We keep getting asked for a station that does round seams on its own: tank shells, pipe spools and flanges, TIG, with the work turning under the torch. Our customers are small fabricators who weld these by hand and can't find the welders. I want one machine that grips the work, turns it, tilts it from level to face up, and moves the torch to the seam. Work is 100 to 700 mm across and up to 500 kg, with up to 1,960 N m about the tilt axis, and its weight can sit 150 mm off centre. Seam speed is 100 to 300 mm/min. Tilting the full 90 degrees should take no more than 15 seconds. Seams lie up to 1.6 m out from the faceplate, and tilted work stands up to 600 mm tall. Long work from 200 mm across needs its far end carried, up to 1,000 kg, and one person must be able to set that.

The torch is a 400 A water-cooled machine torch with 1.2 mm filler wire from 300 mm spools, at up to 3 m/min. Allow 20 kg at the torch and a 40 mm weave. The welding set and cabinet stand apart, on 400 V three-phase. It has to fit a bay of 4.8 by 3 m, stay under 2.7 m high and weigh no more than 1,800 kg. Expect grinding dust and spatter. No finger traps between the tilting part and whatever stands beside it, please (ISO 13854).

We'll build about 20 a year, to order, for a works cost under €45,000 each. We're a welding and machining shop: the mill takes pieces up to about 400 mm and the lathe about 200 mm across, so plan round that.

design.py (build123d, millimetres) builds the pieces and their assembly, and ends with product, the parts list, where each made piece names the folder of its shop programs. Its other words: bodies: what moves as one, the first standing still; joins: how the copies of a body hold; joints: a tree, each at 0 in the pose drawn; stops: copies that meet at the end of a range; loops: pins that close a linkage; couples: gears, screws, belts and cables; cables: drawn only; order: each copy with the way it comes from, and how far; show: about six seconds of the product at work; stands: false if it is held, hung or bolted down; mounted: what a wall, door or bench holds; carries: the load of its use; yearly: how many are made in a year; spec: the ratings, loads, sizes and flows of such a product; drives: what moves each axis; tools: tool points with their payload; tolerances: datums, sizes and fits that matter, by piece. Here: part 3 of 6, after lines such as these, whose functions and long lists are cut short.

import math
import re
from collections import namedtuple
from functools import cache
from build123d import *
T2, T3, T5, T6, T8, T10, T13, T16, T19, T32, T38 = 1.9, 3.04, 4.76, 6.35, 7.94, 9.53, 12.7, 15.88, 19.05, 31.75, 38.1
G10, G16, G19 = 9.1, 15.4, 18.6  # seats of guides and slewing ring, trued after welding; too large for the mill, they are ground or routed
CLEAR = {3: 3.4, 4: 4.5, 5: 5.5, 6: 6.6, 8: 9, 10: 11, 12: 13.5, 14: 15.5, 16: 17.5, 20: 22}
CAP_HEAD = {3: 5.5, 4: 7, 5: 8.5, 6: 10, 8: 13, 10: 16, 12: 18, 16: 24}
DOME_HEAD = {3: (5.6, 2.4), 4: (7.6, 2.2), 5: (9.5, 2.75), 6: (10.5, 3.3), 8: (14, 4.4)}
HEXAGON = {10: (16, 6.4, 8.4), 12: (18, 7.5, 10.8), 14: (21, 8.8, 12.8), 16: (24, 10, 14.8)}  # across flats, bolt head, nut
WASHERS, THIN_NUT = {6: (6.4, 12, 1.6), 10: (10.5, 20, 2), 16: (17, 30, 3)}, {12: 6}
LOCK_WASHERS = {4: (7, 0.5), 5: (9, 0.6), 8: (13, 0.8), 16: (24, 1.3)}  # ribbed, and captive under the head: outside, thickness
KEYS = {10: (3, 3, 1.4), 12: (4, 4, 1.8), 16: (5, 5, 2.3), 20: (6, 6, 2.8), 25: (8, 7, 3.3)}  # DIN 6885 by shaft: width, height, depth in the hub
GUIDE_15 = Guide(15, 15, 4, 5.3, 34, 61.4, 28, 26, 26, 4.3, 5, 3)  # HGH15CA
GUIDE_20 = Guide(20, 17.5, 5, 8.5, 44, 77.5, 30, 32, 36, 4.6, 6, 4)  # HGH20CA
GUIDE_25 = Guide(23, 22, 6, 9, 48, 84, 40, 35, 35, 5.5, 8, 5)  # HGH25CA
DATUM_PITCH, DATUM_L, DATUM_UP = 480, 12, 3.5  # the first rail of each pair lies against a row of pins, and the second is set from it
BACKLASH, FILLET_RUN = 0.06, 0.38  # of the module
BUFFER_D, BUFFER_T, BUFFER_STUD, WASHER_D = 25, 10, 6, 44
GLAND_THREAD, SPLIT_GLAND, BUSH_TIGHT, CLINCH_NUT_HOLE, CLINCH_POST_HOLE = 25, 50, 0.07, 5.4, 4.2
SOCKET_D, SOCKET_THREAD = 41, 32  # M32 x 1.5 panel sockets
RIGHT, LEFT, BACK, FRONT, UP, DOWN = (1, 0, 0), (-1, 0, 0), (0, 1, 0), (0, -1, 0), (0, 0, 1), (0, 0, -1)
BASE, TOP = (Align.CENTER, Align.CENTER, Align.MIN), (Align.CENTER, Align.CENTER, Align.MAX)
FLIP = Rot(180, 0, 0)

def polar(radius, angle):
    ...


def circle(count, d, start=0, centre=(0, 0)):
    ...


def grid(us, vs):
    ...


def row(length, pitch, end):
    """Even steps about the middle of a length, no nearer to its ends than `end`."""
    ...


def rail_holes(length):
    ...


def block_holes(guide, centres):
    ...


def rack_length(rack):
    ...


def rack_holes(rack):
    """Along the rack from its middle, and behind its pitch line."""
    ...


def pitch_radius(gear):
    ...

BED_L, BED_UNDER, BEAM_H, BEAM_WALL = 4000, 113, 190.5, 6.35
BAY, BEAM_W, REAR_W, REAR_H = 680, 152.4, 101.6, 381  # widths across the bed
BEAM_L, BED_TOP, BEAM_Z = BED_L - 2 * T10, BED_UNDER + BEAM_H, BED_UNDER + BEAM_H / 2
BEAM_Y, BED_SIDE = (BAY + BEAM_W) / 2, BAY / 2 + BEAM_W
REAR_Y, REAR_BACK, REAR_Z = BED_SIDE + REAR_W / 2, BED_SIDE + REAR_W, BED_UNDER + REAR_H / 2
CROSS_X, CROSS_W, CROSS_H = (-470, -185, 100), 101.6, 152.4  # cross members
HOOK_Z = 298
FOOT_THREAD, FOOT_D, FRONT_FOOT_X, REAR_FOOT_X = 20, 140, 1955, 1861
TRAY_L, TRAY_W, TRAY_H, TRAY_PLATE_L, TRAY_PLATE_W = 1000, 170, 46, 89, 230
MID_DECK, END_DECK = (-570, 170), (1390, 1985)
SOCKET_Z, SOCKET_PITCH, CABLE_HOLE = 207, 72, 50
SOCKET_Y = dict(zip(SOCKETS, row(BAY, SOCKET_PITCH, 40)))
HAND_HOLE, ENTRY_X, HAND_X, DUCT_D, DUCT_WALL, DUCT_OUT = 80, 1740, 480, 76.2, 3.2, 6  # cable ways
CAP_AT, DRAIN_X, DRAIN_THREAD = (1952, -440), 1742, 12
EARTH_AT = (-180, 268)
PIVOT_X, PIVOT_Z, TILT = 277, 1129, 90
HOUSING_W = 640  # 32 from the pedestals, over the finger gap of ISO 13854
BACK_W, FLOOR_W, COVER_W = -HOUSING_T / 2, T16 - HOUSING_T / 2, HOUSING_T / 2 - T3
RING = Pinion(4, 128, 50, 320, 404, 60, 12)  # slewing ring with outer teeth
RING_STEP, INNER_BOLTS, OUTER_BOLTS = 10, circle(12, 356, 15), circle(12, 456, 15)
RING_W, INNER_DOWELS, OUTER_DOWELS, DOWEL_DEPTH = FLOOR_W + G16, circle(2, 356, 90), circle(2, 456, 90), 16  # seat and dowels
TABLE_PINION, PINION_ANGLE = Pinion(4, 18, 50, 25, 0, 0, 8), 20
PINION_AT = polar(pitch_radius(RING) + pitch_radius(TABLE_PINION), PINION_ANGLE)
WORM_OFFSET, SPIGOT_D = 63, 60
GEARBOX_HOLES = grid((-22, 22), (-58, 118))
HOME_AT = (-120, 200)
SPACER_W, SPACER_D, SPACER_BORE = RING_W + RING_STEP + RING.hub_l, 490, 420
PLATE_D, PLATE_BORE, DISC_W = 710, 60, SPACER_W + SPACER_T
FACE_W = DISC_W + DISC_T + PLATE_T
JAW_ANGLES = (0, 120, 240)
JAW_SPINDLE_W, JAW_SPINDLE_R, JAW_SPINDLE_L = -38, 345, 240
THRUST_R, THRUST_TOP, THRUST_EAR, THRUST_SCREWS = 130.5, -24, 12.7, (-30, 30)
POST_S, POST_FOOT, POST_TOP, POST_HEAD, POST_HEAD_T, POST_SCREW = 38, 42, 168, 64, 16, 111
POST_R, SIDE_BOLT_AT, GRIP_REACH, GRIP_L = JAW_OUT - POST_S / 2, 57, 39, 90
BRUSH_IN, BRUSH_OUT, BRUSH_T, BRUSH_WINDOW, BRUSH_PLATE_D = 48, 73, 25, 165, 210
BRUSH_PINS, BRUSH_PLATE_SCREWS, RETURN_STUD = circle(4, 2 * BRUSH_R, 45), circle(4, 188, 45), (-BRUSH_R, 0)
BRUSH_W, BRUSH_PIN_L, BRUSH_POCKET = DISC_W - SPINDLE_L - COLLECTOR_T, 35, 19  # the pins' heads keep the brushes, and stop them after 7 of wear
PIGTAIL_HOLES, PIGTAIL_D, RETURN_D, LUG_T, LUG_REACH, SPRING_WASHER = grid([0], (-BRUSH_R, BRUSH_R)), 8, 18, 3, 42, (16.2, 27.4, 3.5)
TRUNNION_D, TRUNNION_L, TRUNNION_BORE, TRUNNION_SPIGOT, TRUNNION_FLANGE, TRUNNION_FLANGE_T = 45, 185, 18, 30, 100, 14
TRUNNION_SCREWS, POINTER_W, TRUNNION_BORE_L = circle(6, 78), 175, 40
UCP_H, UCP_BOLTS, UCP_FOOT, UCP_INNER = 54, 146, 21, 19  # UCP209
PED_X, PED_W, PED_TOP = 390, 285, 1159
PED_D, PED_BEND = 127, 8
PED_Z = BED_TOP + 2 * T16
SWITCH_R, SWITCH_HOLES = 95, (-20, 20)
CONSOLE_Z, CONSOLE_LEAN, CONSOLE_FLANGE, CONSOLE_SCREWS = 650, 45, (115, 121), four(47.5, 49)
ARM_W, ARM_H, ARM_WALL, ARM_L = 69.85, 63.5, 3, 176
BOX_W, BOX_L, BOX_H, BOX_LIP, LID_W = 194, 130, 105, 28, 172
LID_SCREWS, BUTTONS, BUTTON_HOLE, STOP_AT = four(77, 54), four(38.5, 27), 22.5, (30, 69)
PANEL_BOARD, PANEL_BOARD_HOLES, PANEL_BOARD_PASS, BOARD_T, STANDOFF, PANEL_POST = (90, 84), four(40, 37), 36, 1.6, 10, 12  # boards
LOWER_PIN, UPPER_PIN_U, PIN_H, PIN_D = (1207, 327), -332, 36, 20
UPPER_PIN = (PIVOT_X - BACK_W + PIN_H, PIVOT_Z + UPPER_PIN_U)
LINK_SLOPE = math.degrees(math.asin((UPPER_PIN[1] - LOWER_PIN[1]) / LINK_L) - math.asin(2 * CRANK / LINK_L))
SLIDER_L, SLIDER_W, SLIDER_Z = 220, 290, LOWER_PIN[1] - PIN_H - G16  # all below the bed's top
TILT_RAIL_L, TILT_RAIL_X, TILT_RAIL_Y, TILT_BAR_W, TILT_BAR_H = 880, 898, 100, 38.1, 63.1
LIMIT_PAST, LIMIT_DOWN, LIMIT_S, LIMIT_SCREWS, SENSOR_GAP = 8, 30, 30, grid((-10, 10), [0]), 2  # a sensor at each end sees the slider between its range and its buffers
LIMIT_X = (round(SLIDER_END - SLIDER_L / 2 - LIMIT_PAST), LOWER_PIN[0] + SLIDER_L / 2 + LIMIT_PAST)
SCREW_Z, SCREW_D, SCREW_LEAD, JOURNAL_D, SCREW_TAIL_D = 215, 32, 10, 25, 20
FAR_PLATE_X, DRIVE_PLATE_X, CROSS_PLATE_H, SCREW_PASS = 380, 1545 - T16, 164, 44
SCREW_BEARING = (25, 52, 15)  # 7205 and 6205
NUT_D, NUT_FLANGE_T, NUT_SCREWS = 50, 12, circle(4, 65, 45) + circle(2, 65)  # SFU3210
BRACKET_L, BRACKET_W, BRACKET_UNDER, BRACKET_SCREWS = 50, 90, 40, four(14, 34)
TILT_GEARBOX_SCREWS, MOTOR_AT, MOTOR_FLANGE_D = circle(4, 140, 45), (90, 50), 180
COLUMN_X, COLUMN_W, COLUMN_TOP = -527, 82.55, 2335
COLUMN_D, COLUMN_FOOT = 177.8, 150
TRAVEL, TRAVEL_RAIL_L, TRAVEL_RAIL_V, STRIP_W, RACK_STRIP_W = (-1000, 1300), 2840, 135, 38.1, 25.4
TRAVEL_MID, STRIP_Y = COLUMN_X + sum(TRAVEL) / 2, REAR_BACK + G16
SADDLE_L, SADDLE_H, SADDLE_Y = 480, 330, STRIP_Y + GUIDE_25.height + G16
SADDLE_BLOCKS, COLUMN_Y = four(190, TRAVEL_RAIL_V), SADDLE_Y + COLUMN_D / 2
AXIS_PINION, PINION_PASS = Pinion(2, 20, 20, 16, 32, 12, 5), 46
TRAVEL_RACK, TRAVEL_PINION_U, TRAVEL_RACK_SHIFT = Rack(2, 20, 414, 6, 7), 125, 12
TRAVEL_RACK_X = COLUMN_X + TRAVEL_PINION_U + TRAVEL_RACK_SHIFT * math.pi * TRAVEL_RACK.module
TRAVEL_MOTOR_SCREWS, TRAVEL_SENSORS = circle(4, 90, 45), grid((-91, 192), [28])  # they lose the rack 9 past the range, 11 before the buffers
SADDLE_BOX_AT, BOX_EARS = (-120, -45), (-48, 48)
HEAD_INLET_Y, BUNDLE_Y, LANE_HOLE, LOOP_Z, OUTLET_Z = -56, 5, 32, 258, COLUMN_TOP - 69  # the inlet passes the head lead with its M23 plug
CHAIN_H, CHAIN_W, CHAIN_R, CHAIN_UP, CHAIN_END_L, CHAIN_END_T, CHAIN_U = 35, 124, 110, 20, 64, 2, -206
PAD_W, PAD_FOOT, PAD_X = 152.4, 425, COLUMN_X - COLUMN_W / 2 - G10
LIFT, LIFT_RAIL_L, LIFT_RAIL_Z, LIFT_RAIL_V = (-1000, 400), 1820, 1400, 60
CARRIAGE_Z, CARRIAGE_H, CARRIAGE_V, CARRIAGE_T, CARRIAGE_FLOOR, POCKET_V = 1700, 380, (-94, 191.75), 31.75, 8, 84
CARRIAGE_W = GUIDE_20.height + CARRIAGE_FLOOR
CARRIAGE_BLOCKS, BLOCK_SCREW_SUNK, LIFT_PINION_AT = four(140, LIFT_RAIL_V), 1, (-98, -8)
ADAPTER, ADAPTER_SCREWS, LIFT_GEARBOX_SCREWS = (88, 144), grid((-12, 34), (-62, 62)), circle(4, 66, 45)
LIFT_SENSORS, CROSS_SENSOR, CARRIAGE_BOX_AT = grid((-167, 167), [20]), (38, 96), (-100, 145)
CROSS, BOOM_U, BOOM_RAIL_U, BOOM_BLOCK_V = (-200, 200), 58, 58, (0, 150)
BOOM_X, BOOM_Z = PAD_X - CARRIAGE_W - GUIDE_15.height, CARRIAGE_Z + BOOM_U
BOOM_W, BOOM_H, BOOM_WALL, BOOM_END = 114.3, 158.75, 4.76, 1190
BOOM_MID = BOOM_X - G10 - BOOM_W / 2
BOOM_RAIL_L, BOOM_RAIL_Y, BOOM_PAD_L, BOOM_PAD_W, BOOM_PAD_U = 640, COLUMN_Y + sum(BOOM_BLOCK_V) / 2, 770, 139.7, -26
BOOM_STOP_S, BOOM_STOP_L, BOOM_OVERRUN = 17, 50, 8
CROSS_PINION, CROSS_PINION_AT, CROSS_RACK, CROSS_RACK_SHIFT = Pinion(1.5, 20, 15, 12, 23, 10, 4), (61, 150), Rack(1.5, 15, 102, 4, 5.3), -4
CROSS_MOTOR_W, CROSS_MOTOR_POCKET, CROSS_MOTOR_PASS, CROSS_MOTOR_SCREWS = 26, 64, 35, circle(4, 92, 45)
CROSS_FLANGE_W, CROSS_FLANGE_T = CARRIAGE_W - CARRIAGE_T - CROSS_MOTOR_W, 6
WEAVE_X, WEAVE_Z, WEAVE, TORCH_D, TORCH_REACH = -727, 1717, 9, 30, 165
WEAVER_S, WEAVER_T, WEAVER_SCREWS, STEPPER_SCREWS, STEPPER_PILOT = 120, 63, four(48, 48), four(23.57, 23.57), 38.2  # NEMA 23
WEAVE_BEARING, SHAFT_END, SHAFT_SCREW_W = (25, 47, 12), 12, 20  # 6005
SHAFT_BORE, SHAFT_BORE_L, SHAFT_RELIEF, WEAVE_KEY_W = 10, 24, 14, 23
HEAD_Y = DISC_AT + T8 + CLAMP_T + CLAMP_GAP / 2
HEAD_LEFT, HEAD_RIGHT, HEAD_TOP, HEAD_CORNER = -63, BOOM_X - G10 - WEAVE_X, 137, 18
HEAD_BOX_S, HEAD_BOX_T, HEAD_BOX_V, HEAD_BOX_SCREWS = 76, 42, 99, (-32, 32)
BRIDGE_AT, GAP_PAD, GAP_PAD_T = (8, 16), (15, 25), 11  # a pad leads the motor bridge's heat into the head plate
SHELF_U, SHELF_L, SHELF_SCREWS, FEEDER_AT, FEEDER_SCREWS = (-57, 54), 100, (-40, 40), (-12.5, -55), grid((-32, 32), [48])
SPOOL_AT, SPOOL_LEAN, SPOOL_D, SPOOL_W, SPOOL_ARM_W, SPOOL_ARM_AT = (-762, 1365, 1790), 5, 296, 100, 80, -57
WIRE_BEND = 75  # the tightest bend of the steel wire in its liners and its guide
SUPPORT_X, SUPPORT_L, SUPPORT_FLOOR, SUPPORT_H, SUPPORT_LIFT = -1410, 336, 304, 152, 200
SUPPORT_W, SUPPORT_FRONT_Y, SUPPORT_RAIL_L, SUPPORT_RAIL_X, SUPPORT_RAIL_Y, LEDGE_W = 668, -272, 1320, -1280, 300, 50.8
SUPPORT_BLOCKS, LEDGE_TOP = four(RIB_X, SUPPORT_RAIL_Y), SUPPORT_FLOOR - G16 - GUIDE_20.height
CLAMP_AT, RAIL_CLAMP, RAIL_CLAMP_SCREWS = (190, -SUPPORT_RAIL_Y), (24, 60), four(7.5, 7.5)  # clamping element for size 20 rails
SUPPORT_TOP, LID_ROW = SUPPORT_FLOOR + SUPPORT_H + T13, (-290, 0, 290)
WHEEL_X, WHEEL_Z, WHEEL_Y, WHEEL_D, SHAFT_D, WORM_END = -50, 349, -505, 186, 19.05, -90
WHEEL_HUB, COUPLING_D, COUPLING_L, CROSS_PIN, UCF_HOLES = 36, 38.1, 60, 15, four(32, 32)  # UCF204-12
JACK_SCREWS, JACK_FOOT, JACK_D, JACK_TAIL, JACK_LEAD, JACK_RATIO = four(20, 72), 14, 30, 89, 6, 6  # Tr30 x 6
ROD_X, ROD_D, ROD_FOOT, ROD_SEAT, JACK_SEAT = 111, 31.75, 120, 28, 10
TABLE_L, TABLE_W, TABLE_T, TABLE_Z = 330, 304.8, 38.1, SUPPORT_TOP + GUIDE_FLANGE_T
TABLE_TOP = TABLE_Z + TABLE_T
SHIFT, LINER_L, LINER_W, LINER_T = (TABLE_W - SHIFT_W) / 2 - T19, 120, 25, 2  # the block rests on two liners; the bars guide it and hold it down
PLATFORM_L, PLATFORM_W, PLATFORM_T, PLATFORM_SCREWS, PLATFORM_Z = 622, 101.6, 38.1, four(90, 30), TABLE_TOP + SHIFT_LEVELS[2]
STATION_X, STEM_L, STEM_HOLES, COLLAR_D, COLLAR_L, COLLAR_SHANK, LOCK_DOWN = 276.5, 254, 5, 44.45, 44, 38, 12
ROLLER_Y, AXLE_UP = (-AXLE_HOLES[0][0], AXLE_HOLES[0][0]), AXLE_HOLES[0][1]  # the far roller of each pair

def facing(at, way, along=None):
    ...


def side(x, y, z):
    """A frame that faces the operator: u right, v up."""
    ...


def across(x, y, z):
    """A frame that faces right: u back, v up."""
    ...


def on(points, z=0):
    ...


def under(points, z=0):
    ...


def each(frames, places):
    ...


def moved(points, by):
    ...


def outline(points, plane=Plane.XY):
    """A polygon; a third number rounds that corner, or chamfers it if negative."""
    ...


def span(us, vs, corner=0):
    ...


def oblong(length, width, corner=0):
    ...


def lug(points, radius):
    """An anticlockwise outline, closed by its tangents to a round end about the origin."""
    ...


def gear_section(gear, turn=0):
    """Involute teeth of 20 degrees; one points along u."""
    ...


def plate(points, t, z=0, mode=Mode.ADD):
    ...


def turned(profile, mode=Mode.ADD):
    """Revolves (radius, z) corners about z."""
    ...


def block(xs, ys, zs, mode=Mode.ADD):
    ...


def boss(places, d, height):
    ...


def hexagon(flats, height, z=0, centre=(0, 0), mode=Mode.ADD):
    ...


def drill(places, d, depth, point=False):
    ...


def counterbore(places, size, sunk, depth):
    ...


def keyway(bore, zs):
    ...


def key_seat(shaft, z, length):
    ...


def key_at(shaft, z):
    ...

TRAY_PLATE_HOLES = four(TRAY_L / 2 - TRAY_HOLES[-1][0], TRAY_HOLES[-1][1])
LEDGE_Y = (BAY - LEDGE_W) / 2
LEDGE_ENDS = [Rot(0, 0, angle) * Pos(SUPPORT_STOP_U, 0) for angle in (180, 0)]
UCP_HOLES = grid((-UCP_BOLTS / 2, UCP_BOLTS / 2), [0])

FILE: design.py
# ---- Standard parts
@cache
def make_standard(name):
    """Screws, nuts, washers, studs and pins by their standard's name."""
    kind, d, length = re.match(r"(\w+) M?(\d+)x?(\d*)", name).groups()
    d, length = int(d), int(length or 0)
    tip = min(0.12 * d, 0.6)
    with BuildPart() as part:
        if kind in ("ISO4032", "ISO4035"):
            height = HEXAGON[d][2] if kind == "ISO4032" else THIN_NUT[d]
            hexagon(HEXAGON[d][0], height)
            drill(under([(0, 0)]), d, height)
        elif kind == "ISO2338":
            turned([(0, 0), (d / 2, 0, -d / 10), (d / 2, length, -d / 10), (0, length)])
        elif kind == "CLINCH":
            turned([(d / 2, -0.9), (CLINCH_NUT_HOLE / 2, -0.9), (CLINCH_NUT_HOLE / 2, 0), (3.95, 0), (3.95, 2), (d / 2, 2)])
        elif kind == "STANDOFF":
            turned(span((d / 2, CLINCH_POST_HOLE / 2), (0, length)))
        elif kind == "ISO7089":
            turned(span((WASHERS[d][0] / 2, WASHERS[d][1] / 2), (0, WASHERS[d][2])))
        elif kind in ("ISO8742", "ISO8745", "ISO8752"):  # drawn plain, at the size of their holes
            turned([(0, 0), (d / 2, 0, -tip), (d / 2, length, -tip), (0, length)])
        else:
            shank = [(0, -length), (d / 2, -length, -tip)]
            if kind == "ISO4762":
                turned(shank + [(d / 2, 0), (CAP_HEAD[d] / 2, 0), (CAP_HEAD[d] / 2, d, -d / 10), (0, d)])
                hexagon(0.8 * d, d / 2, d / 2, mode=Mode.SUBTRACT)
            elif kind in ("ISO7380", "ISO7045"):
                head, high = DOME_HEAD[d]
                turned(shank + [(d / 2, 0), (head / 2, 0), (head / 2, 0.15 * high), (0.4 * head, 0.6 * high), (0.22 * head, high), (0, high)])
                hexagon(0.6 * d, high / 2, high / 2, mode=Mode.SUBTRACT)
            elif kind == "ISO10642":
                turned(shank + [(d / 2, -0.62 * d), (1.12 * d, 0), (0, 0)])
                hexagon(0.6 * d, 0.4 * d, -0.4 * d, mode=Mode.SUBTRACT)
            else:
                turned(shank + [(d / 2, 0), (0, 0)])
            if kind in ("ISO4017", "DIN933"):
                hexagon(*HEXAGON[d][:2])
    return part.part


@cache
def make_locking_screw(d, length, standard=7380):  # for short grips; its washer lies on z = 0, under the head
    outside, t = LOCK_WASHERS[d]
    with BuildPart() as part:
        Cylinder(outside / 2, t, align=BASE)
        with Locations((0, 0, t)):
            add(make_standard(f"ISO{standard} M{d}x{length}"))
    return part.part


@cache
def make_bearing_ring(size, outer):
    bore, d, width = size
    race = bore + 0.32 * (d - bore)
    with BuildPart() as part:
        turned(span((race / 2 + 0.05, d / 2) if outer else (bore / 2, race / 2), (0, width), -0.3))
    return part.part


@cache
def make_key(shaft, length):
    width, height, _ = KEYS[shaft]
    with BuildPart() as part:
        plate(oblong(length, width, width / 2 - 0.01), height)
    return part.part


@cache
def make_lock_nut(thread, d, height):
    with BuildPart() as part:
        turned([(thread / 2, 0), (d / 2 - 3, 0), (d / 2, 1.5), (d / 2, height), (thread / 2, height)])
        with PolarLocations(d / 2, 4):
            Box(4, 5, height, align=BASE, mode=Mode.SUBTRACT)
    return part.part


@cache
def make_serrated_washer(thread):
    bore, d, height = WASHERS[thread]
    with BuildPart() as part:
        turned([(bore / 2, 0), (d / 2 - 1, 0), (d / 2 - 1, height), (bore / 2, height)])
        with PolarLocations(d / 2 - 1, 16):
            Box(3.6, 0.8, height, align=BASE, mode=Mode.SUBTRACT)
    return part.part


def rail_section(guide, play=0):
    u, h = guide.rail_w / 2 + play, guide.rail_h
    right = [(u, 0), (u, 0.3 * h), (u - 2, 0.45 * h), (u - 2, 0.6 * h), (u, 0.75 * h), (u, h + play, -1)]
    return outline(right + [(-p[0], *p[1:]) for p in reversed(right)], Plane.YZ)


@cache
def make_rail(guide, length):
    with BuildPart() as part:
        extrude(rail_section(guide), amount=length / 2, both=True)
        counterbore(on(grid(rail_holes(length), [0]), guide.rail_h), guide.screw, guide.sunk, guide.rail_h)
    return part.part


def block_threads(guide):
    return on(block_holes(guide, [(0, 0)]), guide.height)


@cache
def make_guide_block(guide):
    steel, v = 0.34 * guide.length, guide.width / 2
    with BuildPart() as part:
        block((-steel, steel), (-v, v), (guide.gap, guide.height))
        extrude(outline(span((0.5 - v, v - 0.5), (guide.gap, guide.height - 1), -1.5), Plane.YZ), amount=guide.length / 2, both=True)  # end caps and wipers
        extrude(rail_section(guide, 0.05), amount=guide.length, both=True, mode=Mode.SUBTRACT)
        drill(block_threads(guide), guide.screw, guide.thread)
    return part.part


@cache
def make_rack(rack):
    """Its pitch line is u, its teeth point along v, and a gap lies at its middle."""
    m, length, slope = rack.module, rack_length(rack), math.tan(math.radians(20))
    half = lambda v: (math.pi / 2 - BACKLASH) * m / 2 - v * slope
    teeth = [(math.pi * m * (k + 0.5) - length / 2 + way * half(v), v) for k in range(rack.teeth) for way, v in ((-1, -1.25 * m), (-1, m), (1, m), (1, -1.25 * m))]
    with BuildPart() as part:
        plate([(-length / 2, m - rack.size), (length / 2, m - rack.size), (length / 2, -1.25 * m), *reversed(teeth), (-length / 2, -1.25 * m)], rack.size)
        counterbore(on(rack_holes(rack), rack.size), rack.screw, rack.sunk, rack.size)
    return part.part


@cache
def make_buffer(height=BUFFER_T):
    r = BUFFER_STUD / 2
    with BuildPart() as part:
        turned([(0, -3 * r), (r, -3 * r, -0.5), (r, 0), (BUFFER_D / 2, 0), (BUFFER_D / 2, height, -0.5), (0, height)])
    return part.part


@cache
def make_boom_stop():
    with BuildPart() as part:
        hexagon(BOOM_STOP_S, BOOM_STOP_L)
        boss(under([(0, 0)]), 10, 8)
    return part.part


@cache
def make_plain_washer(size):
    bore, d, height = size
    with BuildPart() as part:
        turned(span((bore / 2, d / 2), (0, height)))
    return part.part


@cache
def make_chain_end():  # the chain leaves along -u; the leads are tied to its comb
    u, v = CHAIN_END_L / 2, CHAIN_W / 2
    with BuildPart() as part:
        plate(oblong(CHAIN_END_L, CHAIN_W + 6, 2), CHAIN_END_T)
        for y in (3 - v, v + 3):
            extrude(outline([(-u + 2, 0), (u - 2, 0), (u - 2, 12), (0, CHAIN_UP + CHAIN_H / 2, 8), (2 - u, CHAIN_UP + CHAIN_H / 2, 8)], Plane.XZ.offset(-y)), amount=6)
        with Locations(on(grid([u - 4], row(80, 10, 0)), CHAIN_END_T)):
            Box(6, 5, 9, align=BASE)
        drill(on(TRAY_PLATE_HOLES, CHAIN_END_T), CLEAR[4], CHAIN_END_T)
    return part.part


@cache
def make_duct_bush():
    r = DUCT_D / 2 - DUCT_WALL
    with BuildPart() as part:
        turned([(r - 1.5, 3, 1.4), (DUCT_D / 2, 3, 1.4), (DUCT_D / 2, 0), (r, 0), (r, -12, -0.5), (r - 1.5, -12)])
    return part.part


@cache
def make_foot():
    with BuildPart() as part:
        turned([(0, 0), (FOOT_D / 2, 0, -2), (FOOT_D / 2, 15, 4), (25, 20), (FOOT_THREAD / 2, 20), (FOOT_THREAD / 2, 140, -1), (0, 140)])
        hexagon(30, 17, 20)
        drill(under(grid([0], (-52, 52))), 13, 25)  # floor anchors
    return part.part


@cache
def make_socket(length):
    with BuildPart() as part:
        turned([(0, -12), (SOCKET_THREAD / 2, -12, -1), (SOCKET_THREAD / 2, 0), (SOCKET_D / 2 - 2, 0), (SOCKET_D / 2 - 2, 9), (SOCKET_D / 2, 9), (SOCKET_D / 2, length, 6), (0, length)])
    return part.part


def make_drain_plug():
    with BuildPart() as part:
        turned([(0, -8), (DRAIN_THREAD / 2, -8, -0.6), (DRAIN_THREAD / 2, 0), (10, 0), (10, 5, -1), (0, 5)])
        hexagon(6, 5, mode=Mode.SUBTRACT)
    return part.part


@cache
def make_grommet(hole, wall):
    """Its flange lies on z = 0, and its lip snaps in behind the wall."""
    r = hole / 2
    with BuildPart() as part:
        turned([(r - 2, 2.5, 0.8), (r + 2.5, 2.5, 1.2), (r + 2.5, 0), (r, 0), (r, -wall), (r + 0.8, -wall), (r - 0.5, -wall - 2.5), (r - 2, -wall - 2.5)])
    return part.part


GLANDS = {16: (19, 25), GLAND_THREAD: (30, 30), SPLIT_GLAND: (55, 32)}  # by thread: across flats, height
BUNDLE_D = 36


@cache
def make_gland(thread, bore):
    """The seal closes on the cable. A split gland is laid round leads that have passed its hole with their plugs on."""
    flats, height = GLANDS[thread]
    with BuildPart() as part:
        turned([(0, -8), (thread / 2, -8, -0.5), (thread / 2, 0), (flats / 2 - 0.5, 0), (flats / 2 - 0.5, height, 4), (0, height)])
        hexagon(flats, 5)
        drill(on([(0, 0)], height), bore, height + 8)
    return part.part


@cache
def make_sensor(d, reach, tail):
    """A threaded barrel with its lock nut, which bears on z = 0."""
    with BuildPart() as part:
        turned([(0, -reach), (d / 2, -reach, -0.5), (d / 2, tail, -1), (0, tail)])
        hexagon(d + 5, 4)
    return part.part


def make_tilt_switch():
    """Lies along u from the tilt axis."""
    with BuildPart() as part:
        plate(span((SWITCH_R - 14, SWITCH_R + 20), (-28, 28), 3), 6)
        plate(span((SWITCH_R - 28, SWITCH_R + 20), (-14, 14), 3), 28)
        nose = facing((SWITCH_R - 28, 0, HOUSING_W / 2 + POINTER_W - BEAM_Y - PED_D / 2), LEFT)
        boss([nose], 16, 12)
        boss([nose], 10, SWITCH_R - 28 - TRUNNION_D / 2 - 1.5)
        for at in grid([SWITCH_R], SWITCH_HOLES):  # slots to set the gap
            plate(moved([p[:2] for p in oblong(11, CLEAR[5])], at), 6, mode=Mode.SUBTRACT)
    return part.part


@cache
def make_tilt_limit():  # in the housing of a position switch to EN 50047
    with BuildPart() as part:
        plate(span((-LIMIT_S / 2, LIMIT_S / 2), (-26, LIMIT_DOWN), 2), LIMIT_S)
        boss([facing((0, LIMIT_DOWN, LIMIT_S / 2), BACK)], 16, GUIDE_25.height - SENSOR_GAP)
        drill(on(LIMIT_SCREWS, LIMIT_S), CLEAR[4], LIMIT_S)
    return part.part


@cache
def make_junction_box():
    with BuildPart() as part:
        plate(oblong(116, 30, 5), 4)
        plate(oblong(76, 76, 6), 62)
        plate(oblong(78, 78, 7), 10, 62)
        drill(on(grid(BOX_EARS, [0]), 4), CLEAR[5], 4)
    return part.part


@cache
def make_standoff():
    with BuildPart() as part:
        hexagon(5.5, STANDOFF)
        boss(under([(0, 0)]), 3, 6)
        drill(on([(0, 0)], STANDOFF), 3, 7)
    return part.part


def make_gap_pad():  # drawn at its free height; the board squeezes it
    with BuildPart() as part:
        plate(oblong(*GAP_PAD), GAP_PAD_T)
    return part.part


@cache
def make_button_body():
    with BuildPart() as part:
        turned([(0, -38), (11, -38), (11, 0), (15, 0), (15, 5), (14, 11, -1), (0, 11)])
    return part.part


@cache
def make_button_nut():
    with BuildPart() as part:
        turned(span((11, 14.5), (0, 5)))
    return part.part


@cache
def make_button_cap(d, height):
    with BuildPart() as part:
        turned([(0, 0), (d / 2, 0), (d / 2, height, min(height - 3, d / 5)), (0, height)])
    return part.part

def make_eye():
    with BuildPart() as part:
        turned([(0, -20.5), (6, -20.5, -1), (6, 0), (15, 0), (14, 10), (0, 10)])
        with Locations(side(0, 0, 26)):
            Torus(21, 6)
    return part.part


# ---- Bought units of the headstock and the tilt drive
RACE_Z, BALL_D = (RING.hub_l + RING_STEP) / 2, 20


def make_ring_inner():
    with BuildPart() as part:
        turned(span((RING.bore / 2, RING.hub_d / 2), (0, RING.hub_l), -1))
        with Locations((0, 0, RACE_Z)):
            Torus(RING.hub_d / 2, BALL_D / 2)  # the row of balls, as one ring
        counterbore(on(INNER_BOLTS, RING.hub_l), 12, 13, RING.hub_l)
        drill(under(INNER_DOWELS), 10, DOWEL_DEPTH + 1)
    return part.part


def make_ring_outer():
    with BuildPart() as part:
        extrude(gear_section(RING, PINION_ANGLE + 180 / RING.teeth), amount=RING.face, dir=UP)
        Cylinder(SPACER_D / 2 + 3, RING.hub_l, align=BASE)
        drill(under([(0, 0)]), RING.hub_d + 0.2, RING.hub_l)
        with Locations((0, 0, RACE_Z - RING_STEP)):
            Torus(RING.hub_d / 2, BALL_D / 2 + 0.1, mode=Mode.SUBTRACT)
        drill(on(OUTER_BOLTS, RING.hub_l), 12, 26)
        drill(on(OUTER_DOWELS, RING.hub_l), 12, DOWEL_DEPTH)
        drill(under([HOME_AT]), 16, 5)  # home mark
    return part.part


def make_table_gearmotor():
    """Bears on z = 0 with its output along z; the servo hangs along -u."""
    motor = facing((0, WORM_OFFSET, -56), LEFT, BACK)
    with BuildPart() as part:
        plate(span((-34, 36), (-70, 130), 4), 12, -12)
        plate(span((-32, 36), (-45, 105), 6), 77, -89)
        boss(under([(-10, 0)], -89), 44, 16)
        boss([motor], 62, 60)
        extrude(outline(oblong(84, 66, -4), Plane(motor).offset(46)), amount=7)
        extrude(outline(oblong(100, 100, -6), Plane(motor).offset(58)), amount=57)
        boss([motor * Pos(0, 0, 115)], 97, 140)
        boss([motor * Pos(0, 0, 255)], 84, 24)
        boss([motor * facing((40, 0, 235), RIGHT)], 24, 24)  # hybrid plug
        boss(on([(0, 0)]), SPIGOT_D, 8)
        drill(on([(0, 0)], 8), 34.1, 48)
        drill(under(GEARBOX_HOLES, -12), CLEAR[8], 12)
    return part.part


TABLE_SHOULDER = RING_W + RING_STEP - BACK_W
TABLE_SHAFT_END = TABLE_SHOULDER + TABLE_PINION.face - 0.5


def output_shaft(d, neck, start, shoulder, end, key):
    turned([(0, start), (neck / 2, start), (neck / 2, shoulder), (d / 2, shoulder), (d / 2, end, -0.8), (0, end)])
    key_seat(d, (shoulder + end) / 2, key)


def make_table_output():
    with BuildPart() as part:
        output_shaft(TABLE_PINION.bore, 34, -39.9, TABLE_SHOULDER, TABLE_SHAFT_END, 40)
        drill(on([(0, 0)], TABLE_SHAFT_END), 8, 19)
    return part.part


@cache
def make_pillow_block():
    """The shaft lies along y."""
    with BuildPart() as part:
        plate(oblong(190, 54, 14), UCP_FOOT, -UCP_H)
        extrude(outline([(-56, -40), (56, -40), (46, 0), (-46, 0)], Plane.XZ), amount=16, both=True)
        boss([side(0, 18, 0)], 100, 36)
        boss(on([(0, 0)], 48), 8, 10)  # grease nipple
        drill([side(0, -27, 0)], 57.1, 54)
        drill(on(UCP_HOLES, UCP_FOOT - UCP_H), 17, UCP_FOOT)
    return part.part


UCP_SET_SCREW, UCF_SET_SCREW = facing((28.5, 0, 24), RIGHT), facing((0, 14.525, 29), BACK)


@cache
def make_pillow_insert():  # a plain ring with one of its two set screws
    with BuildPart() as part:
        turned(span((TRUNNION_D / 2, 28.5), (-UCP_INNER, 30.2), -0.3))
        drill([UCP_SET_SCREW], 6, 8)
    return part.part


OUTPUT_END, OUTPUT_SET_SCREW = 60, facing((-SCREW_PASS / 2, 0, 53), LEFT)
SCREW_FAR, SCREW_SHOULDER, SCREW_KEY = FAR_PLATE_X - 7 - DRIVE_PLATE_X, -2 * SCREW_BEARING[2], T16 + MOTOR_AT[0]


def make_ball_screw():
    """z runs from the drive plate."""
    r, journal, tail = SCREW_D / 2, JOURNAL_D / 2, SCREW_TAIL_D / 2
    with BuildPart() as part:
        turned([(0, SCREW_FAR - 17), (journal, SCREW_FAR - 17, -1), (journal, SCREW_FAR), (r, SCREW_FAR), (r, SCREW_SHOULDER), (journal, SCREW_SHOULDER),
                (journal, 12, -1), (tail, 12), (tail, SCREW_KEY + OUTPUT_END, -1), (0, SCREW_KEY + OUTPUT_END)])
        key_seat(SCREW_TAIL_D, SCREW_KEY, 56)
    return part.part


def make_ball_nut():
    with BuildPart() as part:
        turned([(SCREW_D / 2 + 0.05, -78), (NUT_D / 2 - 0.02, -78, -1), (NUT_D / 2 - 0.02, 0), (40, 0), (40, NUT_FLANGE_T), (SCREW_D / 2 + 0.05, NUT_FLANGE_T)])
        drill(on(NUT_SCREWS, NUT_FLANGE_T), CLEAR[8], NUT_FLANGE_T)
        block((-40, 40), (-31, 31), (-78, NUT_FLANGE_T), Mode.INTERSECT)
    return part.part


MOTOR_FOOT, MOTOR_H = BED_TOP + T3 - 10 - SCREW_Z, 182
MOTOR_BOLTS = circle(4, 152, 45)
TILT_GEARBOX_THREADS = [facing((0, y, z), LEFT) for y, z in TILT_GEARBOX_SCREWS]


def make_tilt_gearbox():
    """Its output flange bears on x = 0."""
    x, y = MOTOR_AT
    with BuildPart() as part:
        boss([across(0, 0, 0)], 160, 14)
        boss([across(0, 0, 0)], 90, x - 46)
        extrude(outline(span((-60, 88), (-60, 60), 14), Plane.YZ.offset(x - 46)), amount=92)
        boss(on([MOTOR_AT], 50), 88, MOTOR_FOOT - 60)
        boss(on([MOTOR_AT], MOTOR_FOOT - 12), MOTOR_FLANGE_D - 2, 12)
        for bolt in moved(MOTOR_BOLTS, MOTOR_AT):
            boss(on([bolt], MOTOR_FOOT), 10, 10)
            hexagon(16, 9, MOTOR_FOOT + 10, bolt)
        boss([facing((0, 0, 0), LEFT)], SCREW_PASS - 0.04, 4)  # pilot
        drill([across(x + 46, 0, 0)], SCREW_PASS + 0.1, 92.1)
        drill([across(x + 46, 0, 0)], 30, x + 50)
        drill(TILT_GEARBOX_THREADS, 8, 14)
    return part.part


def make_tilt_output():
    with BuildPart() as part:
        turned(span((SCREW_TAIL_D / 2, SCREW_PASS / 2), (-46, OUTPUT_END), -0.5))
        keyway(SCREW_TAIL_D, (-46, OUTPUT_END))
        drill([OUTPUT_SET_SCREW], 6, SCREW_PASS / 2)
    return part.part


def make_tilt_motor():
    with BuildPart() as part:
        turned([(0, 0), (MOTOR_FLANGE_D / 2, 0), (MOTOR_FLANGE_D / 2, 10, -2), (58, 10), (58, MOTOR_H - 22), (67, MOTOR_H - 22, -2), (67, MOTOR_H, -3), (0, MOTOR_H)])
        with Locations((0, 0, 21)), PolarLocations(62, 36, 5):
            Box(13, 3.5, MOTOR_H - 43, align=BASE)
        for x in (-38, 38):  # pads for loose feet
            block((x - 6, x + 6), (-66, -38), (10, MOTOR_H - 22))
            drill([side(x, -66, z) for z in (72, 104)], 8, 10)
        boss(on(circle(4, 124, 45), MOTOR_H - 22), 18, 18)  # the end shield's lugs
        boss([side(0, -56, 16)], 9, 6)  # drain
        block((-30, 30), (50, 115), (70, 145))  # terminal box
        drill(on(MOTOR_BOLTS, 10), 10, 10)
    return part.part


def make_motor_cowl():
    with BuildPart() as part:
        turned([(0, 0), (64, 0), (59, 36, 5), (0, 36)])
        drill(on(circle(6, 36) + circle(12, 78), 36), 13, 3)
    return part.part


# ---- Bought units of the column and the head. Each bears on z = 0 with its output along z
TRAVEL_SHOULDER = SADDLE_Y - STRIP_Y - 1 - AXIS_PINION.face - AXIS_PINION.hub_l
LIFT_SHOULDER = CARRIAGE_W + T13 - 1 - AXIS_PINION.face - AXIS_PINION.hub_l
CROSS_SHOULDER = CARRIAGE_W + GUIDE_15.height - 1 - CROSS_PINION.face - CROSS_PINION.hub_l - CROSS_MOTOR_W


def make_travel_gearmotor():
    with BuildPart() as part:
        plate(oblong(80, 80, -5), 10, -10)
        boss(under([(0, 0)], -10), 70, 70)
        plate(oblong(60, 60, -7), 105, -185)
        boss([facing((0, 30, -160), BACK)], 22, 20)  # hybrid plug
        boss(on([(0, 0)]), PINION_PASS, 4)
        drill(on([(0, 0)], 4), 22.1, 34)
        drill(under(TRAVEL_MOTOR_SCREWS, -10), CLEAR[6], 10)
    return part.part


@cache
def make_axis_output(gear, shoulder, key):
    with BuildPart() as part:
        output_shaft(gear.bore, gear.bore + 6, -29.9, shoulder, shoulder + gear.hub_l + gear.face - 1, key)
    return part.part


def make_lift_gearmotor():
    """The servo hangs along -u."""
    motor = facing((0, 30, -35), LEFT, BACK)
    with BuildPart() as part:
        boss(under([(0, 0)]), 78, 9)
        boss(under([(0, 0)]), 46, 76)
        boss(under([(0, 0)], -19), 88, 38)
        boss(under(circle(4, 72), -13), 8.5, 50)  # the covers' bolts
        boss([motor * Pos(0, 0, -40)], 38, 88)
        boss([motor * Pos(0, 0, 46)], 52, 14)
        extrude(outline(oblong(82, 82, -6), Plane(motor).offset(59)), amount=153)
        boss([motor * facing((-41, 0, 185), LEFT)], 22, 20)  # hybrid plug
        boss(on([(0, 0)]), PINION_PASS, 4)
        drill(on([(0, 0)], 4), 22.1, 34)
        drill(on(LIFT_GEARBOX_SCREWS), 5, 9)
    return part.part


def make_cross_gearmotor():
    with BuildPart() as part:
        turned([(0, 0), (31, 0), (31, CROSS_FLANGE_W - 1), (37.9, CROSS_FLANGE_W - 1), (37.9, -122, -3), (0, -122)])
        plate(oblong(76, 76, 4), CROSS_FLANGE_T, CROSS_FLANGE_W - CROSS_FLANGE_T)
        boss(on([(0, 0)]), CROSS_MOTOR_PASS - 0.1, 3)
        drill(on([(0, 0)], 3), 18.1, 33)
        drill(on(CROSS_MOTOR_SCREWS, CROSS_FLANGE_W), CLEAR[5], CROSS_FLANGE_T)
    return part.part


WEAVE_MOTOR_L = 135


def make_weave_gearmotor():
    with BuildPart() as part:
        plate(oblong(57, 57, -2), 6, -6)
        turned([(0, 0), (0, -105), (27, -105, -2), (27, -50), (25, -50), (25, 0)])
        plate(oblong(57, 57, -17), WEAVE_MOTOR_L - 105, -WEAVE_MOTOR_L)  # encoder and driver
        boss(on([(0, 0)]), STEPPER_PILOT - 0.1, 1.6)
        drill(on([(0, 0)], 1.6), 10.1, 21.6)
        drill(under(STEPPER_SCREWS, -6), CLEAR[5], 6)
    return part.part


def make_weave_output():
    with BuildPart() as part:
        turned([(0, -19.9), (5, -19.9), (5, 33, -0.5), (0, 33)])
        key_seat(SHAFT_BORE, WEAVE_KEY_W, 16)
    return part.part


TORCH_ELBOW, CUP_AT, GUIDE_Y, GUIDE_Z = (88, 0, 59), -111, -32, -44
GUIDE_SET_SCREW = facing((0, TORCH_D / 2 + 5, GUIDE_Z), BACK)


def make_torch():
    """z runs up from the weave's axis."""
    r = TORCH_D / 2
    with BuildPart() as part:
        turned([(0, CUP_AT - 12), (10, CUP_AT - 12, -1), (10, CUP_AT), (r, CUP_AT), (r, 45, -3), (11, 45), (11, 72, -2), (6, 72), (6, 86), (14, 86, -2), (14, 99, 3), (0, 99)])
        boss([across(0, 0, TORCH_ELBOW[2])], 21, TORCH_ELBOW[0])
        with Locations(TORCH_ELBOW):
            Sphere(11)
        boss([facing(TORCH_ELBOW, way) for way in (DOWN, BACK)], 16, 24)
    return part.part


def make_torch_cup():
    with BuildPart() as part:
        turned([(0, CUP_AT - 14), (10, CUP_AT - 14), (10, CUP_AT), (TORCH_D / 2, CUP_AT), (TORCH_D / 2, -136), (10, -138), (5, -158), (1.2, -158), (0.4, -TORCH_REACH), (0, -TORCH_REACH)])
    return part.part


def make_wire_guide():
    with BuildPart() as part:
        with BuildLine(Plane.YZ):
            path = FilletPolyline((GUIDE_Y, -20), (GUIDE_Y, -135), (-9, -160), radius=WIRE_BEND)
        with BuildSketch(Plane.XY.offset(-20)):
            with Locations((0, GUIDE_Y)):
                Circle(3)
        sweep(path=path)
        plate(span((-17, 17), (GUIDE_Y - 5, TORCH_D / 2 + 5), 9), 10, GUIDE_Z - 5)
        drill(on([(0, 0)]), TORCH_D + 0.05, 60)
        drill([GUIDE_SET_SCREW], 4, 7)
    return part.part


KNOB_AT, WIRE_D, WIRE_X, WIRE_Z, ROLL_Y = (-76, 0, 29), 1.2, 28, 20, 8
ROLL_R, ROLL_W, ROLL_GROOVE, PRESSURE_R = 14, 10, 0.8, 6  # the rolls lie behind the feeder's front
ROLL_AT, PRESSURE_AT = (across(WIRE_X, ROLL_Y, WIRE_Z + rise) for rise in (WIRE_D / 2 + ROLL_R - ROLL_GROOVE, -WIRE_D / 2 - PRESSURE_R))


def make_feeder():
    with BuildPart() as part:
        plate(span((-41.5, 41.5), (-30, 56), 3), 8)
        extrude(outline([(-41, 8), (41, 8), (41, 50, -2), (-25, 50), (-41, 36)], Plane.XZ.offset(25)), amount=-65)
        boss([facing((0, 40, 29), BACK)], 40, 75)  # motor
        boss([facing((-41, *KNOB_AT[1:]), LEFT)], 8, 32)
        boss([Pos(*KNOB_AT) * across(15, 0, 0)], 12, 2)  # the knob is tightened on this collar
        boss([side(WIRE_X, -25, WIRE_Z)], 13, 9)  # wire outlet
        boss([side(-25, -25, 29)], 28, 6)  # cap of the pressure arm's spring
        boss([side(u, -25, v) for u, v in ((0, 14), (0, 44), (35, 44))], 5.5, 2)  # cover screws
        block((WIRE_X - ROLL_W / 2 - 0.1, 42), (ROLL_Y - 17, ROLL_Y + 17), (6, 50), Mode.SUBTRACT)
        drill([side(WIRE_X, -34, WIRE_Z)], 2, 74)
        drill([ROLL_AT], 10.1, 25)
        drill([PRESSURE_AT], 5.1, 20)
        drill(on(FEEDER_SCREWS, 8), CLEAR[5], 8)
    return part.part


def make_feeder_roll():
    z = ROLL_W / 2
    with BuildPart() as part:
        turned([(0, -24.9), (5, -24.9), (5, -z), (ROLL_R, -z, -0.5), (ROLL_R, -WIRE_D / 2), (ROLL_R - ROLL_GROOVE, -WIRE_D / 2), (ROLL_R - ROLL_GROOVE, WIRE_D / 2), (ROLL_R, WIRE_D / 2),
                (ROLL_R, z, -0.5), (0, z)])
    return part.part


def make_pressure_roll():  # the sprung arm that carries it is inside the feeder
    z = ROLL_W / 2
    with BuildPart() as part:
        turned([(0, -19.9), (2.5, -19.9), (2.5, -z), (PRESSURE_R, -z, -0.5), (PRESSURE_R, z, -0.5), (0, z)])
    return part.part


def make_feeder_knob():
    with BuildPart() as part:
        Sphere(16)
        block((15, 16), (-16, 16), (-16, 16), Mode.SUBTRACT)
        drill([across(15, 0, 0)], 8, 14)
    return part.part


HUB_END = SPOOL_W / 2 + 5


def make_hub_spindle():
    with BuildPart() as part:
        turned([(0, SPOOL_ARM_AT - 24), (6, SPOOL_ARM_AT - 24, -1), (6, SPOOL_ARM_AT), (20, SPOOL_ARM_AT), (20, SPOOL_ARM_AT + 3), (6, SPOOL_ARM_AT + 3), (6, HUB_END), (7.5, HUB_END), (7.5, HUB_END + 17, 2), (0, HUB_END + 17)])
    return part.part


def make_hub():
    with BuildPart() as part:
        turned([(6.05, SPOOL_ARM_AT + 3), (40, SPOOL_ARM_AT + 3), (40, -SPOOL_W / 2), (25.9, -SPOOL_W / 2), (25.9, HUB_END - 10), (25, HUB_END - 10), (25, HUB_END), (6.05, HUB_END)])
    return part.part


def make_hub_nut():
    with BuildPart() as part:
        turned([(25, 0), (33, 0), (33, 4, -1.5), (25, 4)])
    return part.part


def make_spool():
    half = [(26, SPOOL_W / 2), (SPOOL_D / 2, SPOOL_W / 2), (SPOOL_D / 2, SPOOL_W / 2 - 3), (103, SPOOL_W / 2 - 3)]
    with BuildPart() as part:
        turned(half + [(r, -z) for r, z in reversed(half)])
    return part.part


def make_wire_coil():
    with BuildPart() as part:
        turned(span((103, 116), (3 - SPOOL_W / 2, SPOOL_W / 2 - 3)))
    return part.part


# ---- Bought units of the support
WORM_AT = side(WHEEL_X, 0, WHEEL_Z - SUPPORT_FLOOR)


def make_jack():
    with BuildPart() as part:
        plate(oblong(90, 170, 10), JACK_FOOT)
        turned([(0, 0), (52, 0), (52, 78, 6), (28, 78), (28, 97, -2), (0, 97)])
        boss([WORM_AT * Pos(0, 0, -55)], 48, 110)
        drill(under([(0, 0)]), JACK_D + 0.1, 97)
        drill(on([(0, 0)], WHEEL_Z - SUPPORT_FLOOR + 12.1), 76.6, 24.2)
        drill([WORM_AT * Pos(0, 0, 55)], 23.1, 110)
        drill(on(JACK_SCREWS, JACK_FOOT), CLEAR[10], JACK_FOOT)
    return part.part


def make_jack_worm():
    with BuildPart() as part:
        turned([(0, -55), (11.5, -55), (11.5, 55), (SHAFT_D / 2, 55), (SHAFT_D / 2, -WORM_END - 0.5, -1), (0, -WORM_END - 0.5)])
        drill([facing((0, SHAFT_D / 2, -WORM_END - CROSS_PIN), BACK)], 6, SHAFT_D)
    return part.part


def make_jack_wheel():
    with BuildPart() as part:
        turned(span((JACK_D / 2 + 0.05, 38.2), (-12, 12), -1))
    return part.part


JACK_SCREW_L = TABLE_Z + JACK_SEAT - JACK_TAIL


def make_jack_screw():
    stop = SUPPORT_FLOOR - SUPPORT_LIFT - JACK_TAIL
    with BuildPart() as part:
        turned([(0, 0), (18, 0, -1), (18, stop), (JACK_D / 2, stop), (JACK_D / 2, JACK_SCREW_L, -1), (0, JACK_SCREW_L)])
        drill(on([(0, 0)], JACK_SCREW_L), 12, 24)
    return part.part


def make_flange_bearing():
    with BuildPart() as part:
        plate(oblong(86, 86, 11), 11)
        turned([(0, 0), (31, 0), (31, 24, 6), (0, 24)])
        drill(under([(0, 0)]), 29.15, 24)
        drill(on(UCF_HOLES, 11), 12, 11)
    return part.part


def make_flange_insert():  # a plain ring with one of its two set screws
    with BuildPart() as part:
        turned(span((SHAFT_D / 2, 14.525), (2.3, 33.3), -0.3))
        drill([UCF_SET_SCREW], 5, 7)
    return part.part


def make_handwheel():
    rim = WHEEL_D / 2 - 6
    with BuildPart() as part:
        turned([(0, 0), (19, 0, -1), (19, WHEEL_HUB + 4, 5), (0, WHEEL_HUB + 4)])
        with Locations(Pos(0, 0, 28) * Rot(0, 0, 60)):
            Torus(rim, 6)
        for angle in (0, 120, 240):
            extrude(outline(oblong(20, 8, -2.5), Plane(Rot(0, 0, angle) * across(10, 0, 28))), amount=rim - 10)
        grip = Pos(*polar(rim - 2, 120), 20)
        boss([grip], 22, 18)
        boss([grip * Pos(0, 0, 18)], 19, 62)
        drill(under([(0, 0)]), SHAFT_D, WHEEL_HUB)
        drill([facing((0, 19, 12), BACK)], 6, 38)
    return part.part


CLAMP_LEVER = facing((0, RAIL_CLAMP[1] / 2, 17), BACK, DOWN)


def make_rail_clamp():  # its lever draws two shoes on to the rail's waist, clear of the races
    with BuildPart() as part:
        plate(oblong(*RAIL_CLAMP, -1), GUIDE_20.height - GUIDE_20.gap, GUIDE_20.gap)
        extrude(rail_section(GUIDE_20, 0.02), amount=RAIL_CLAMP[0], both=True, mode=Mode.SUBTRACT)
        drill(on(RAIL_CLAMP_SCREWS, GUIDE_20.height), 5, GUIDE_20.thread)
        drill([CLAMP_LEVER], 8.1, 15)
    return part.part


def make_clamp_lever():
    with BuildPart() as part:
        turned([(0, -14.9), (4, -14.9), (4, 0), (7, 0), (7, 34, 3), (0, 34)])
        extrude(outline([(0, 22), (63, 34, 3), (63, 42, 3), (0, 32)], Plane.XZ), amount=5, both=True)
    return part.part


@cache
def make_liner():
    with BuildPart() as part:
        Box(LINER_W, LINER_L, LINER_T, align=BASE)
    return part.part


@cache
def make_grip_bolt():
    """It is turned from outside, by its hexagon socket; the toothed pad swivels, and stands still on the work."""
    teeth = [(2 * k, 8 - (k + 1) % 2) for k in range(5, -1, -1)]
    with BuildPart() as part:
        turned([(0, -GRIP_L), (6, -GRIP_L, -1), (6, -3, -1), (4, -3), (4, 0), (10, 0, -2), *teeth])
        hexagon(6, 6, -GRIP_L, mode=Mode.SUBTRACT)
    return part.part


@cache
def make_brush_pin():
    with BuildPart() as part:
        turned([(0, -11), (3, -11, -0.6), (3, 0), (4, 0), (4, BRUSH_PIN_L), (6.5, BRUSH_PIN_L), (6.5, BRUSH_PIN_L + 5.5, -0.6), (0, BRUSH_PIN_L + 5.5)])
        hexagon(4, 3.3, BRUSH_PIN_L + 2.2, mode=Mode.SUBTRACT)
    return part.part


@cache
def make_cable_lug(barrel):
    """Its palm lies on z = 0, and its barrel runs along u."""
    with BuildPart() as part:
        extrude(lug([(LUG_REACH - 16, -barrel / 2), (LUG_REACH - 16, barrel / 2)], 15), amount=LUG_T)
        boss([across(LUG_REACH - 18, 0, barrel / 2 - 0.5)], barrel + 1, 18)
        drill(on([(0, 0)], LUG_T), 17, LUG_T)
    return part.part


@cache
def make_brush():
    with BuildPart() as part:
        revolve(outline(span((BRUSH_IN, BRUSH_OUT), (0, BRUSH_T)), Plane.XZ.rotated((0, 0, 10))), Axis.Z, 160)
        drill(on(BRUSH_PINS[:2], BRUSH_T), 8.2, BRUSH_T)
        drill(under(BRUSH_PINS[:2]), 14, BRUSH_POCKET)
    return part.part


# ---- Where the pieces stand
TURN = Rot(0, 0, 180)
BEAMS, REAR_BEAM = on(grid([0], (-BEAM_Y, BEAM_Y)), BEAM_Z), Pos(0, REAR_Y, REAR_Z)
DUCT = facing((REAR_FOOT_X, (BAY / 2 + REAR_BACK) / 2, SOCKET_Z), BACK)
TRAY_Y, TRAY_X, TRAY_FLOOR = COLUMN_Y, row(BED_L, TRAY_L, TRAY_L / 2), T5 + T2
TRAYS = on(grid(TRAY_X, [TRAY_Y]), T5)
CHAIN_ENDS = [Pos(0, TRAY_Y, TRAY_FLOOR), Pos(COLUMN_X + CHAIN_U, COLUMN_Y, LOOP_Z - CHAIN_UP)]
DECKS = on([(sum(deck) / 2, 0) for deck in (MID_DECK, END_DECK)], BED_TOP)
LEDGES = each(Pos(SUPPORT_RAIL_X, 0, LEDGE_TOP), [TURN * Pos(0, LEDGE_Y), Pos(0, LEDGE_Y)])
SUPPORT_RAILS = on(grid([SUPPORT_RAIL_X], (-SUPPORT_RAIL_Y, SUPPORT_RAIL_Y)), LEDGE_TOP)
TILT_RAILS = on(grid([TILT_RAIL_X], (-TILT_RAIL_Y, TILT_RAIL_Y)), SLIDER_Z - GUIDE_25.height)
TRAVEL_RAILS = [facing((TRAVEL_MID, STRIP_Y, REAR_Z + v), BACK, RIGHT) for v in (-TRAVEL_RAIL_V, TRAVEL_RAIL_V)]
SUPPORT_STOPS = each(on(grid([SUPPORT_RAIL_X], (-LEDGE_Y, LEDGE_Y)), LEDGE_TOP), LEDGE_ENDS)
TILT_STOPS = each(TILT_RAILS, [turn * Pos(TILT_RAIL_L / 2, 0) for turn in (TURN, Pos())])
TRAVEL_STOPS = each(TRAVEL_RAILS, [turn * Pos(TRAVEL_RAIL_L / 2, 0) for turn in (TURN, Pos())])
TILT_LIMITS = [side(x, -TILT_RAIL_Y - TILT_BAR_W / 2, SLIDER_Z - GUIDE_25.height - LIMIT_DOWN) for x in LIMIT_X]
TRAVEL_RACK_AT = facing((TRAVEL_RACK_X, STRIP_Y, REAR_Z + pitch_radius(AXIS_PINION)), BACK, RIGHT)
SCREW, FAR_END = across(DRIVE_PLATE_X, 0, SCREW_Z), across(FAR_PLATE_X, 0, SCREW_Z)
TILT_GEARBOX = Pos(DRIVE_PLATE_X + T16, 0, SCREW_Z)
SLIDER, BALL_NUT = Pos(LOWER_PIN[0], 0, SLIDER_Z), across(LOWER_PIN[0] + BRACKET_L / 2, 0, SCREW_Z)
PINS = [side(LOWER_PIN[0], 0, LOWER_PIN[1]), side(UPPER_PIN[0], 0, UPPER_PIN[1]) * Rot(0, 0, -90)]
LINK = side((LOWER_PIN[0] + UPPER_PIN[0]) / 2, 0, (LOWER_PIN[1] + UPPER_PIN[1]) / 2) * Rot(0, 0, -LINK_SLOPE)
PEDESTALS = on(grid([PED_X], (-BEAM_Y, BEAM_Y)), PED_Z)
NEAR_SHELL = PEDESTALS[0] * Pos(0, -PED_D / 2)
PILLOW_BLOCKS = [Pos(PIVOT_X, y, PIVOT_Z) * Rot(0, -45, 0) for y in (-BEAM_Y, BEAM_Y)]
CONSOLE = NEAR_SHELL * side(0, 0, CONSOLE_Z - PED_Z)
ARM = CONSOLE * Pos(0, 0, T6) * Rot(-CONSOLE_LEAN, 0, 0)
BOX = ARM * Pos(0, 0, ARM_L)
BUTTON_SEATS, STOP_SEAT = each(BOX, on(BUTTONS, BOX_H + T2)), BOX * facing((-BOX_W / 2, *STOP_AT), LEFT)
HEAD = facing((PIVOT_X, 0, PIVOT_Z), LEFT, UP)
TRUNNIONS = [HEAD * facing((0, way * HOUSING_W / 2, 0), (0, way, 0), RIGHT) for way in (-1, 1)]
PILLOW_INSERTS = each(TRUNNIONS, [Pos(0, 0, BEAM_Y - HOUSING_W / 2)])
TABLE_DRIVE = HEAD * Pos(*PINION_AT, BACK_W)
TABLE_SHAFT = TABLE_DRIVE * Rot(0, 0, 180 + PINION_ANGLE)
HOLLOW_SHAFT, BRUSH_PLATE = HEAD * Pos(0, 0, DISC_W) * FLIP, HEAD * Pos(0, 0, BACK_W - T13)
RETURN = BRUSH_PLATE * Pos(*RETURN_STUD) * FLIP  # the first nut holds the stud, and the lugs are clamped between it and the second, metal on metal
LUGS_AT = WASHERS[16][2] + HEXAGON[16][2]
LUGS = [RETURN * Pos(0, 0, LUGS_AT + k * LUG_T) * Rot(0, 0, angle) for k, angle in enumerate((45, -45, -90))]
JAWS = [HEAD * Pos(0, 0, FACE_W) * Rot(0, 0, angle) for angle in JAW_ANGLES]
THRUSTS = each(JAWS, [across(THRUST_R, 0, JAW_SPINDLE_W)])
POST_SIDES = each(JAWS, [facing((POST_R, 0, POST_SCREW), way) for way in (FRONT, BACK)])
COLUMN = Pos(COLUMN_X, COLUMN_Y, COLUMN_FOOT)
SADDLE = side(COLUMN_X, SADDLE_Y, REAR_Z)
SADDLE_BOX = SADDLE * Pos(*SADDLE_BOX_AT) * FLIP * Rot(0, 0, 90)
TRAVEL_DRIVE = SADDLE * Pos(TRAVEL_PINION_U, 0)
INLETS = {name: across(BED_L / 2, y, SOCKET_Z) for name, y in SOCKET_Y.items()}
MAST = facing((PAD_X, COLUMN_Y, 0), LEFT, UP)
LIFT_RAILS = each(MAST, on(grid([LIFT_RAIL_Z], (-LIFT_RAIL_V, LIFT_RAIL_V))))
CARRIAGE = MAST * Pos(CARRIAGE_Z, 0)
CARRIAGE_BOX = CARRIAGE * Pos(*CARRIAGE_BOX_AT, CARRIAGE_W - CARRIAGE_T) * FLIP
LIFT_ADAPTER = CARRIAGE * Pos(*LIFT_PINION_AT, CARRIAGE_W)
LIFT_DRIVE, CROSS_DRIVE = LIFT_ADAPTER * Pos(0, 0, T13) * FLIP, CARRIAGE * Pos(*CROSS_PINION_AT, CROSS_MOTOR_W)
TRAVEL_SHAFT, LIFT_SHAFT, CROSS_SHAFT = TRAVEL_DRIVE * Rot(0, 0, 90), LIFT_DRIVE * Rot(0, 0, -90), CROSS_DRIVE * TURN
AXIS_HUBS = [TRAVEL_SHAFT * Pos(0, 0, TRAVEL_SHOULDER + AXIS_PINION.hub_l), LIFT_SHAFT * Pos(0, 0, LIFT_SHOULDER + AXIS_PINION.hub_l)]
CROSS_HUB = CROSS_SHAFT * Pos(0, 0, CROSS_SHOULDER + CROSS_PINION.hub_l)
BOOM, BOOM_TAIL = Pos(BOOM_MID, HEAD_Y + T13, BOOM_Z), side(BOOM_MID, BOOM_END, BOOM_Z)
BOOM_PAD = across(BOOM_X, BOOM_RAIL_Y, BOOM_Z)
BOOM_RAILS = each(BOOM_PAD, on(grid([0], (-BOOM_RAIL_U, BOOM_RAIL_U))))
WEAVER, TORCH, SHELF = side(WEAVE_X, HEAD_Y, WEAVE_Z), Pos(WEAVE_X, 0, WEAVE_Z), Pos(WEAVE_X, HEAD_Y, WEAVE_Z + HEAD_TOP)
WEAVE_BEARINGS = [WEAVER * Pos(0, 0, WEAVER_T - k * WEAVE_BEARING[2]) for k in (1, 2)]

HEAD_BOX, FEEDER = WEAVER * Pos(0, HEAD_BOX_V), SHELF * Pos(*FEEDER_AT, T19)
SPOOL = Pos(*SPOOL_AT) * Rot(0, SPOOL_LEAN, 0) * facing((0, 0, 0), LEFT, UP)
SUPPORT, SUPPORT_LID = Pos(SUPPORT_X, 0, SUPPORT_FLOOR), Pos(SUPPORT_X, 0, SUPPORT_TOP)
WORM, TABLE, PLATFORM = SUPPORT * WORM_AT, Pos(SUPPORT_X, 0, TABLE_TOP), Pos(SUPPORT_X, 0, PLATFORM_Z)
FLANGE_BEARING, CLAMP = WORM * Pos(0, 0, -SUPPORT_FRONT_Y), SUPPORT * Pos(*CLAMP_AT, -G16 - GUIDE_20.height)
STANDS = [TABLE * side(0, way * (TABLE_W - T19) / 2, 0) for way in (-1, 1)]
TABLE_FACES = [TABLE * turn * side(0, -TABLE_W / 2, 0) for turn in (Pos(), TURN)]
STATIONS = [PLATFORM * turn * Pos(STATION_X, 0) for turn in (TURN, Pos())]
STEMS = each(STATIONS, [Pos(0, 0, PLATFORM_T)])
LOCKS = each(STEMS, [across(0, 0, -LOCK_DOWN)])
ROLLERS = each(STEMS, [across(0, y, AXLE_UP) for y in ROLLER_Y])
ROLLER_ENDS = each(ROLLERS, [Pos(), FLIP])
EARTH = across(BEAM_L / 2, *EARTH_AT) * FLIP


def rail_screws(rails, guide, length):
    return each(rails, on(grid(rail_holes(length), [0]), guide.rail_h - guide.sunk))


def rack_screws(frame, rack):
    return each(frame, on(rack_holes(rack), rack.size - rack.sunk))


def datum_pins(frame, holes):
    return each(frame, on(holes, DATUM_UP - DATUM_L))


def hub_key(gear):
    return key_at(gear.bore, (gear.face - gear.hub_l - 1) / 2)


def hub_screw(gear, length):
    return facing((-gear.bore / 2 - length, 0, -gear.hub_l / 2), LEFT)


many = {
    "Cross member": on(grid(CROSS_X, [0]), BEAM_Z),
    "Hook": each([TURN, Pos()], [side(BED_L / 2, y, HOOK_Z) for y in (-BEAM_Y, BEAM_Y)]),
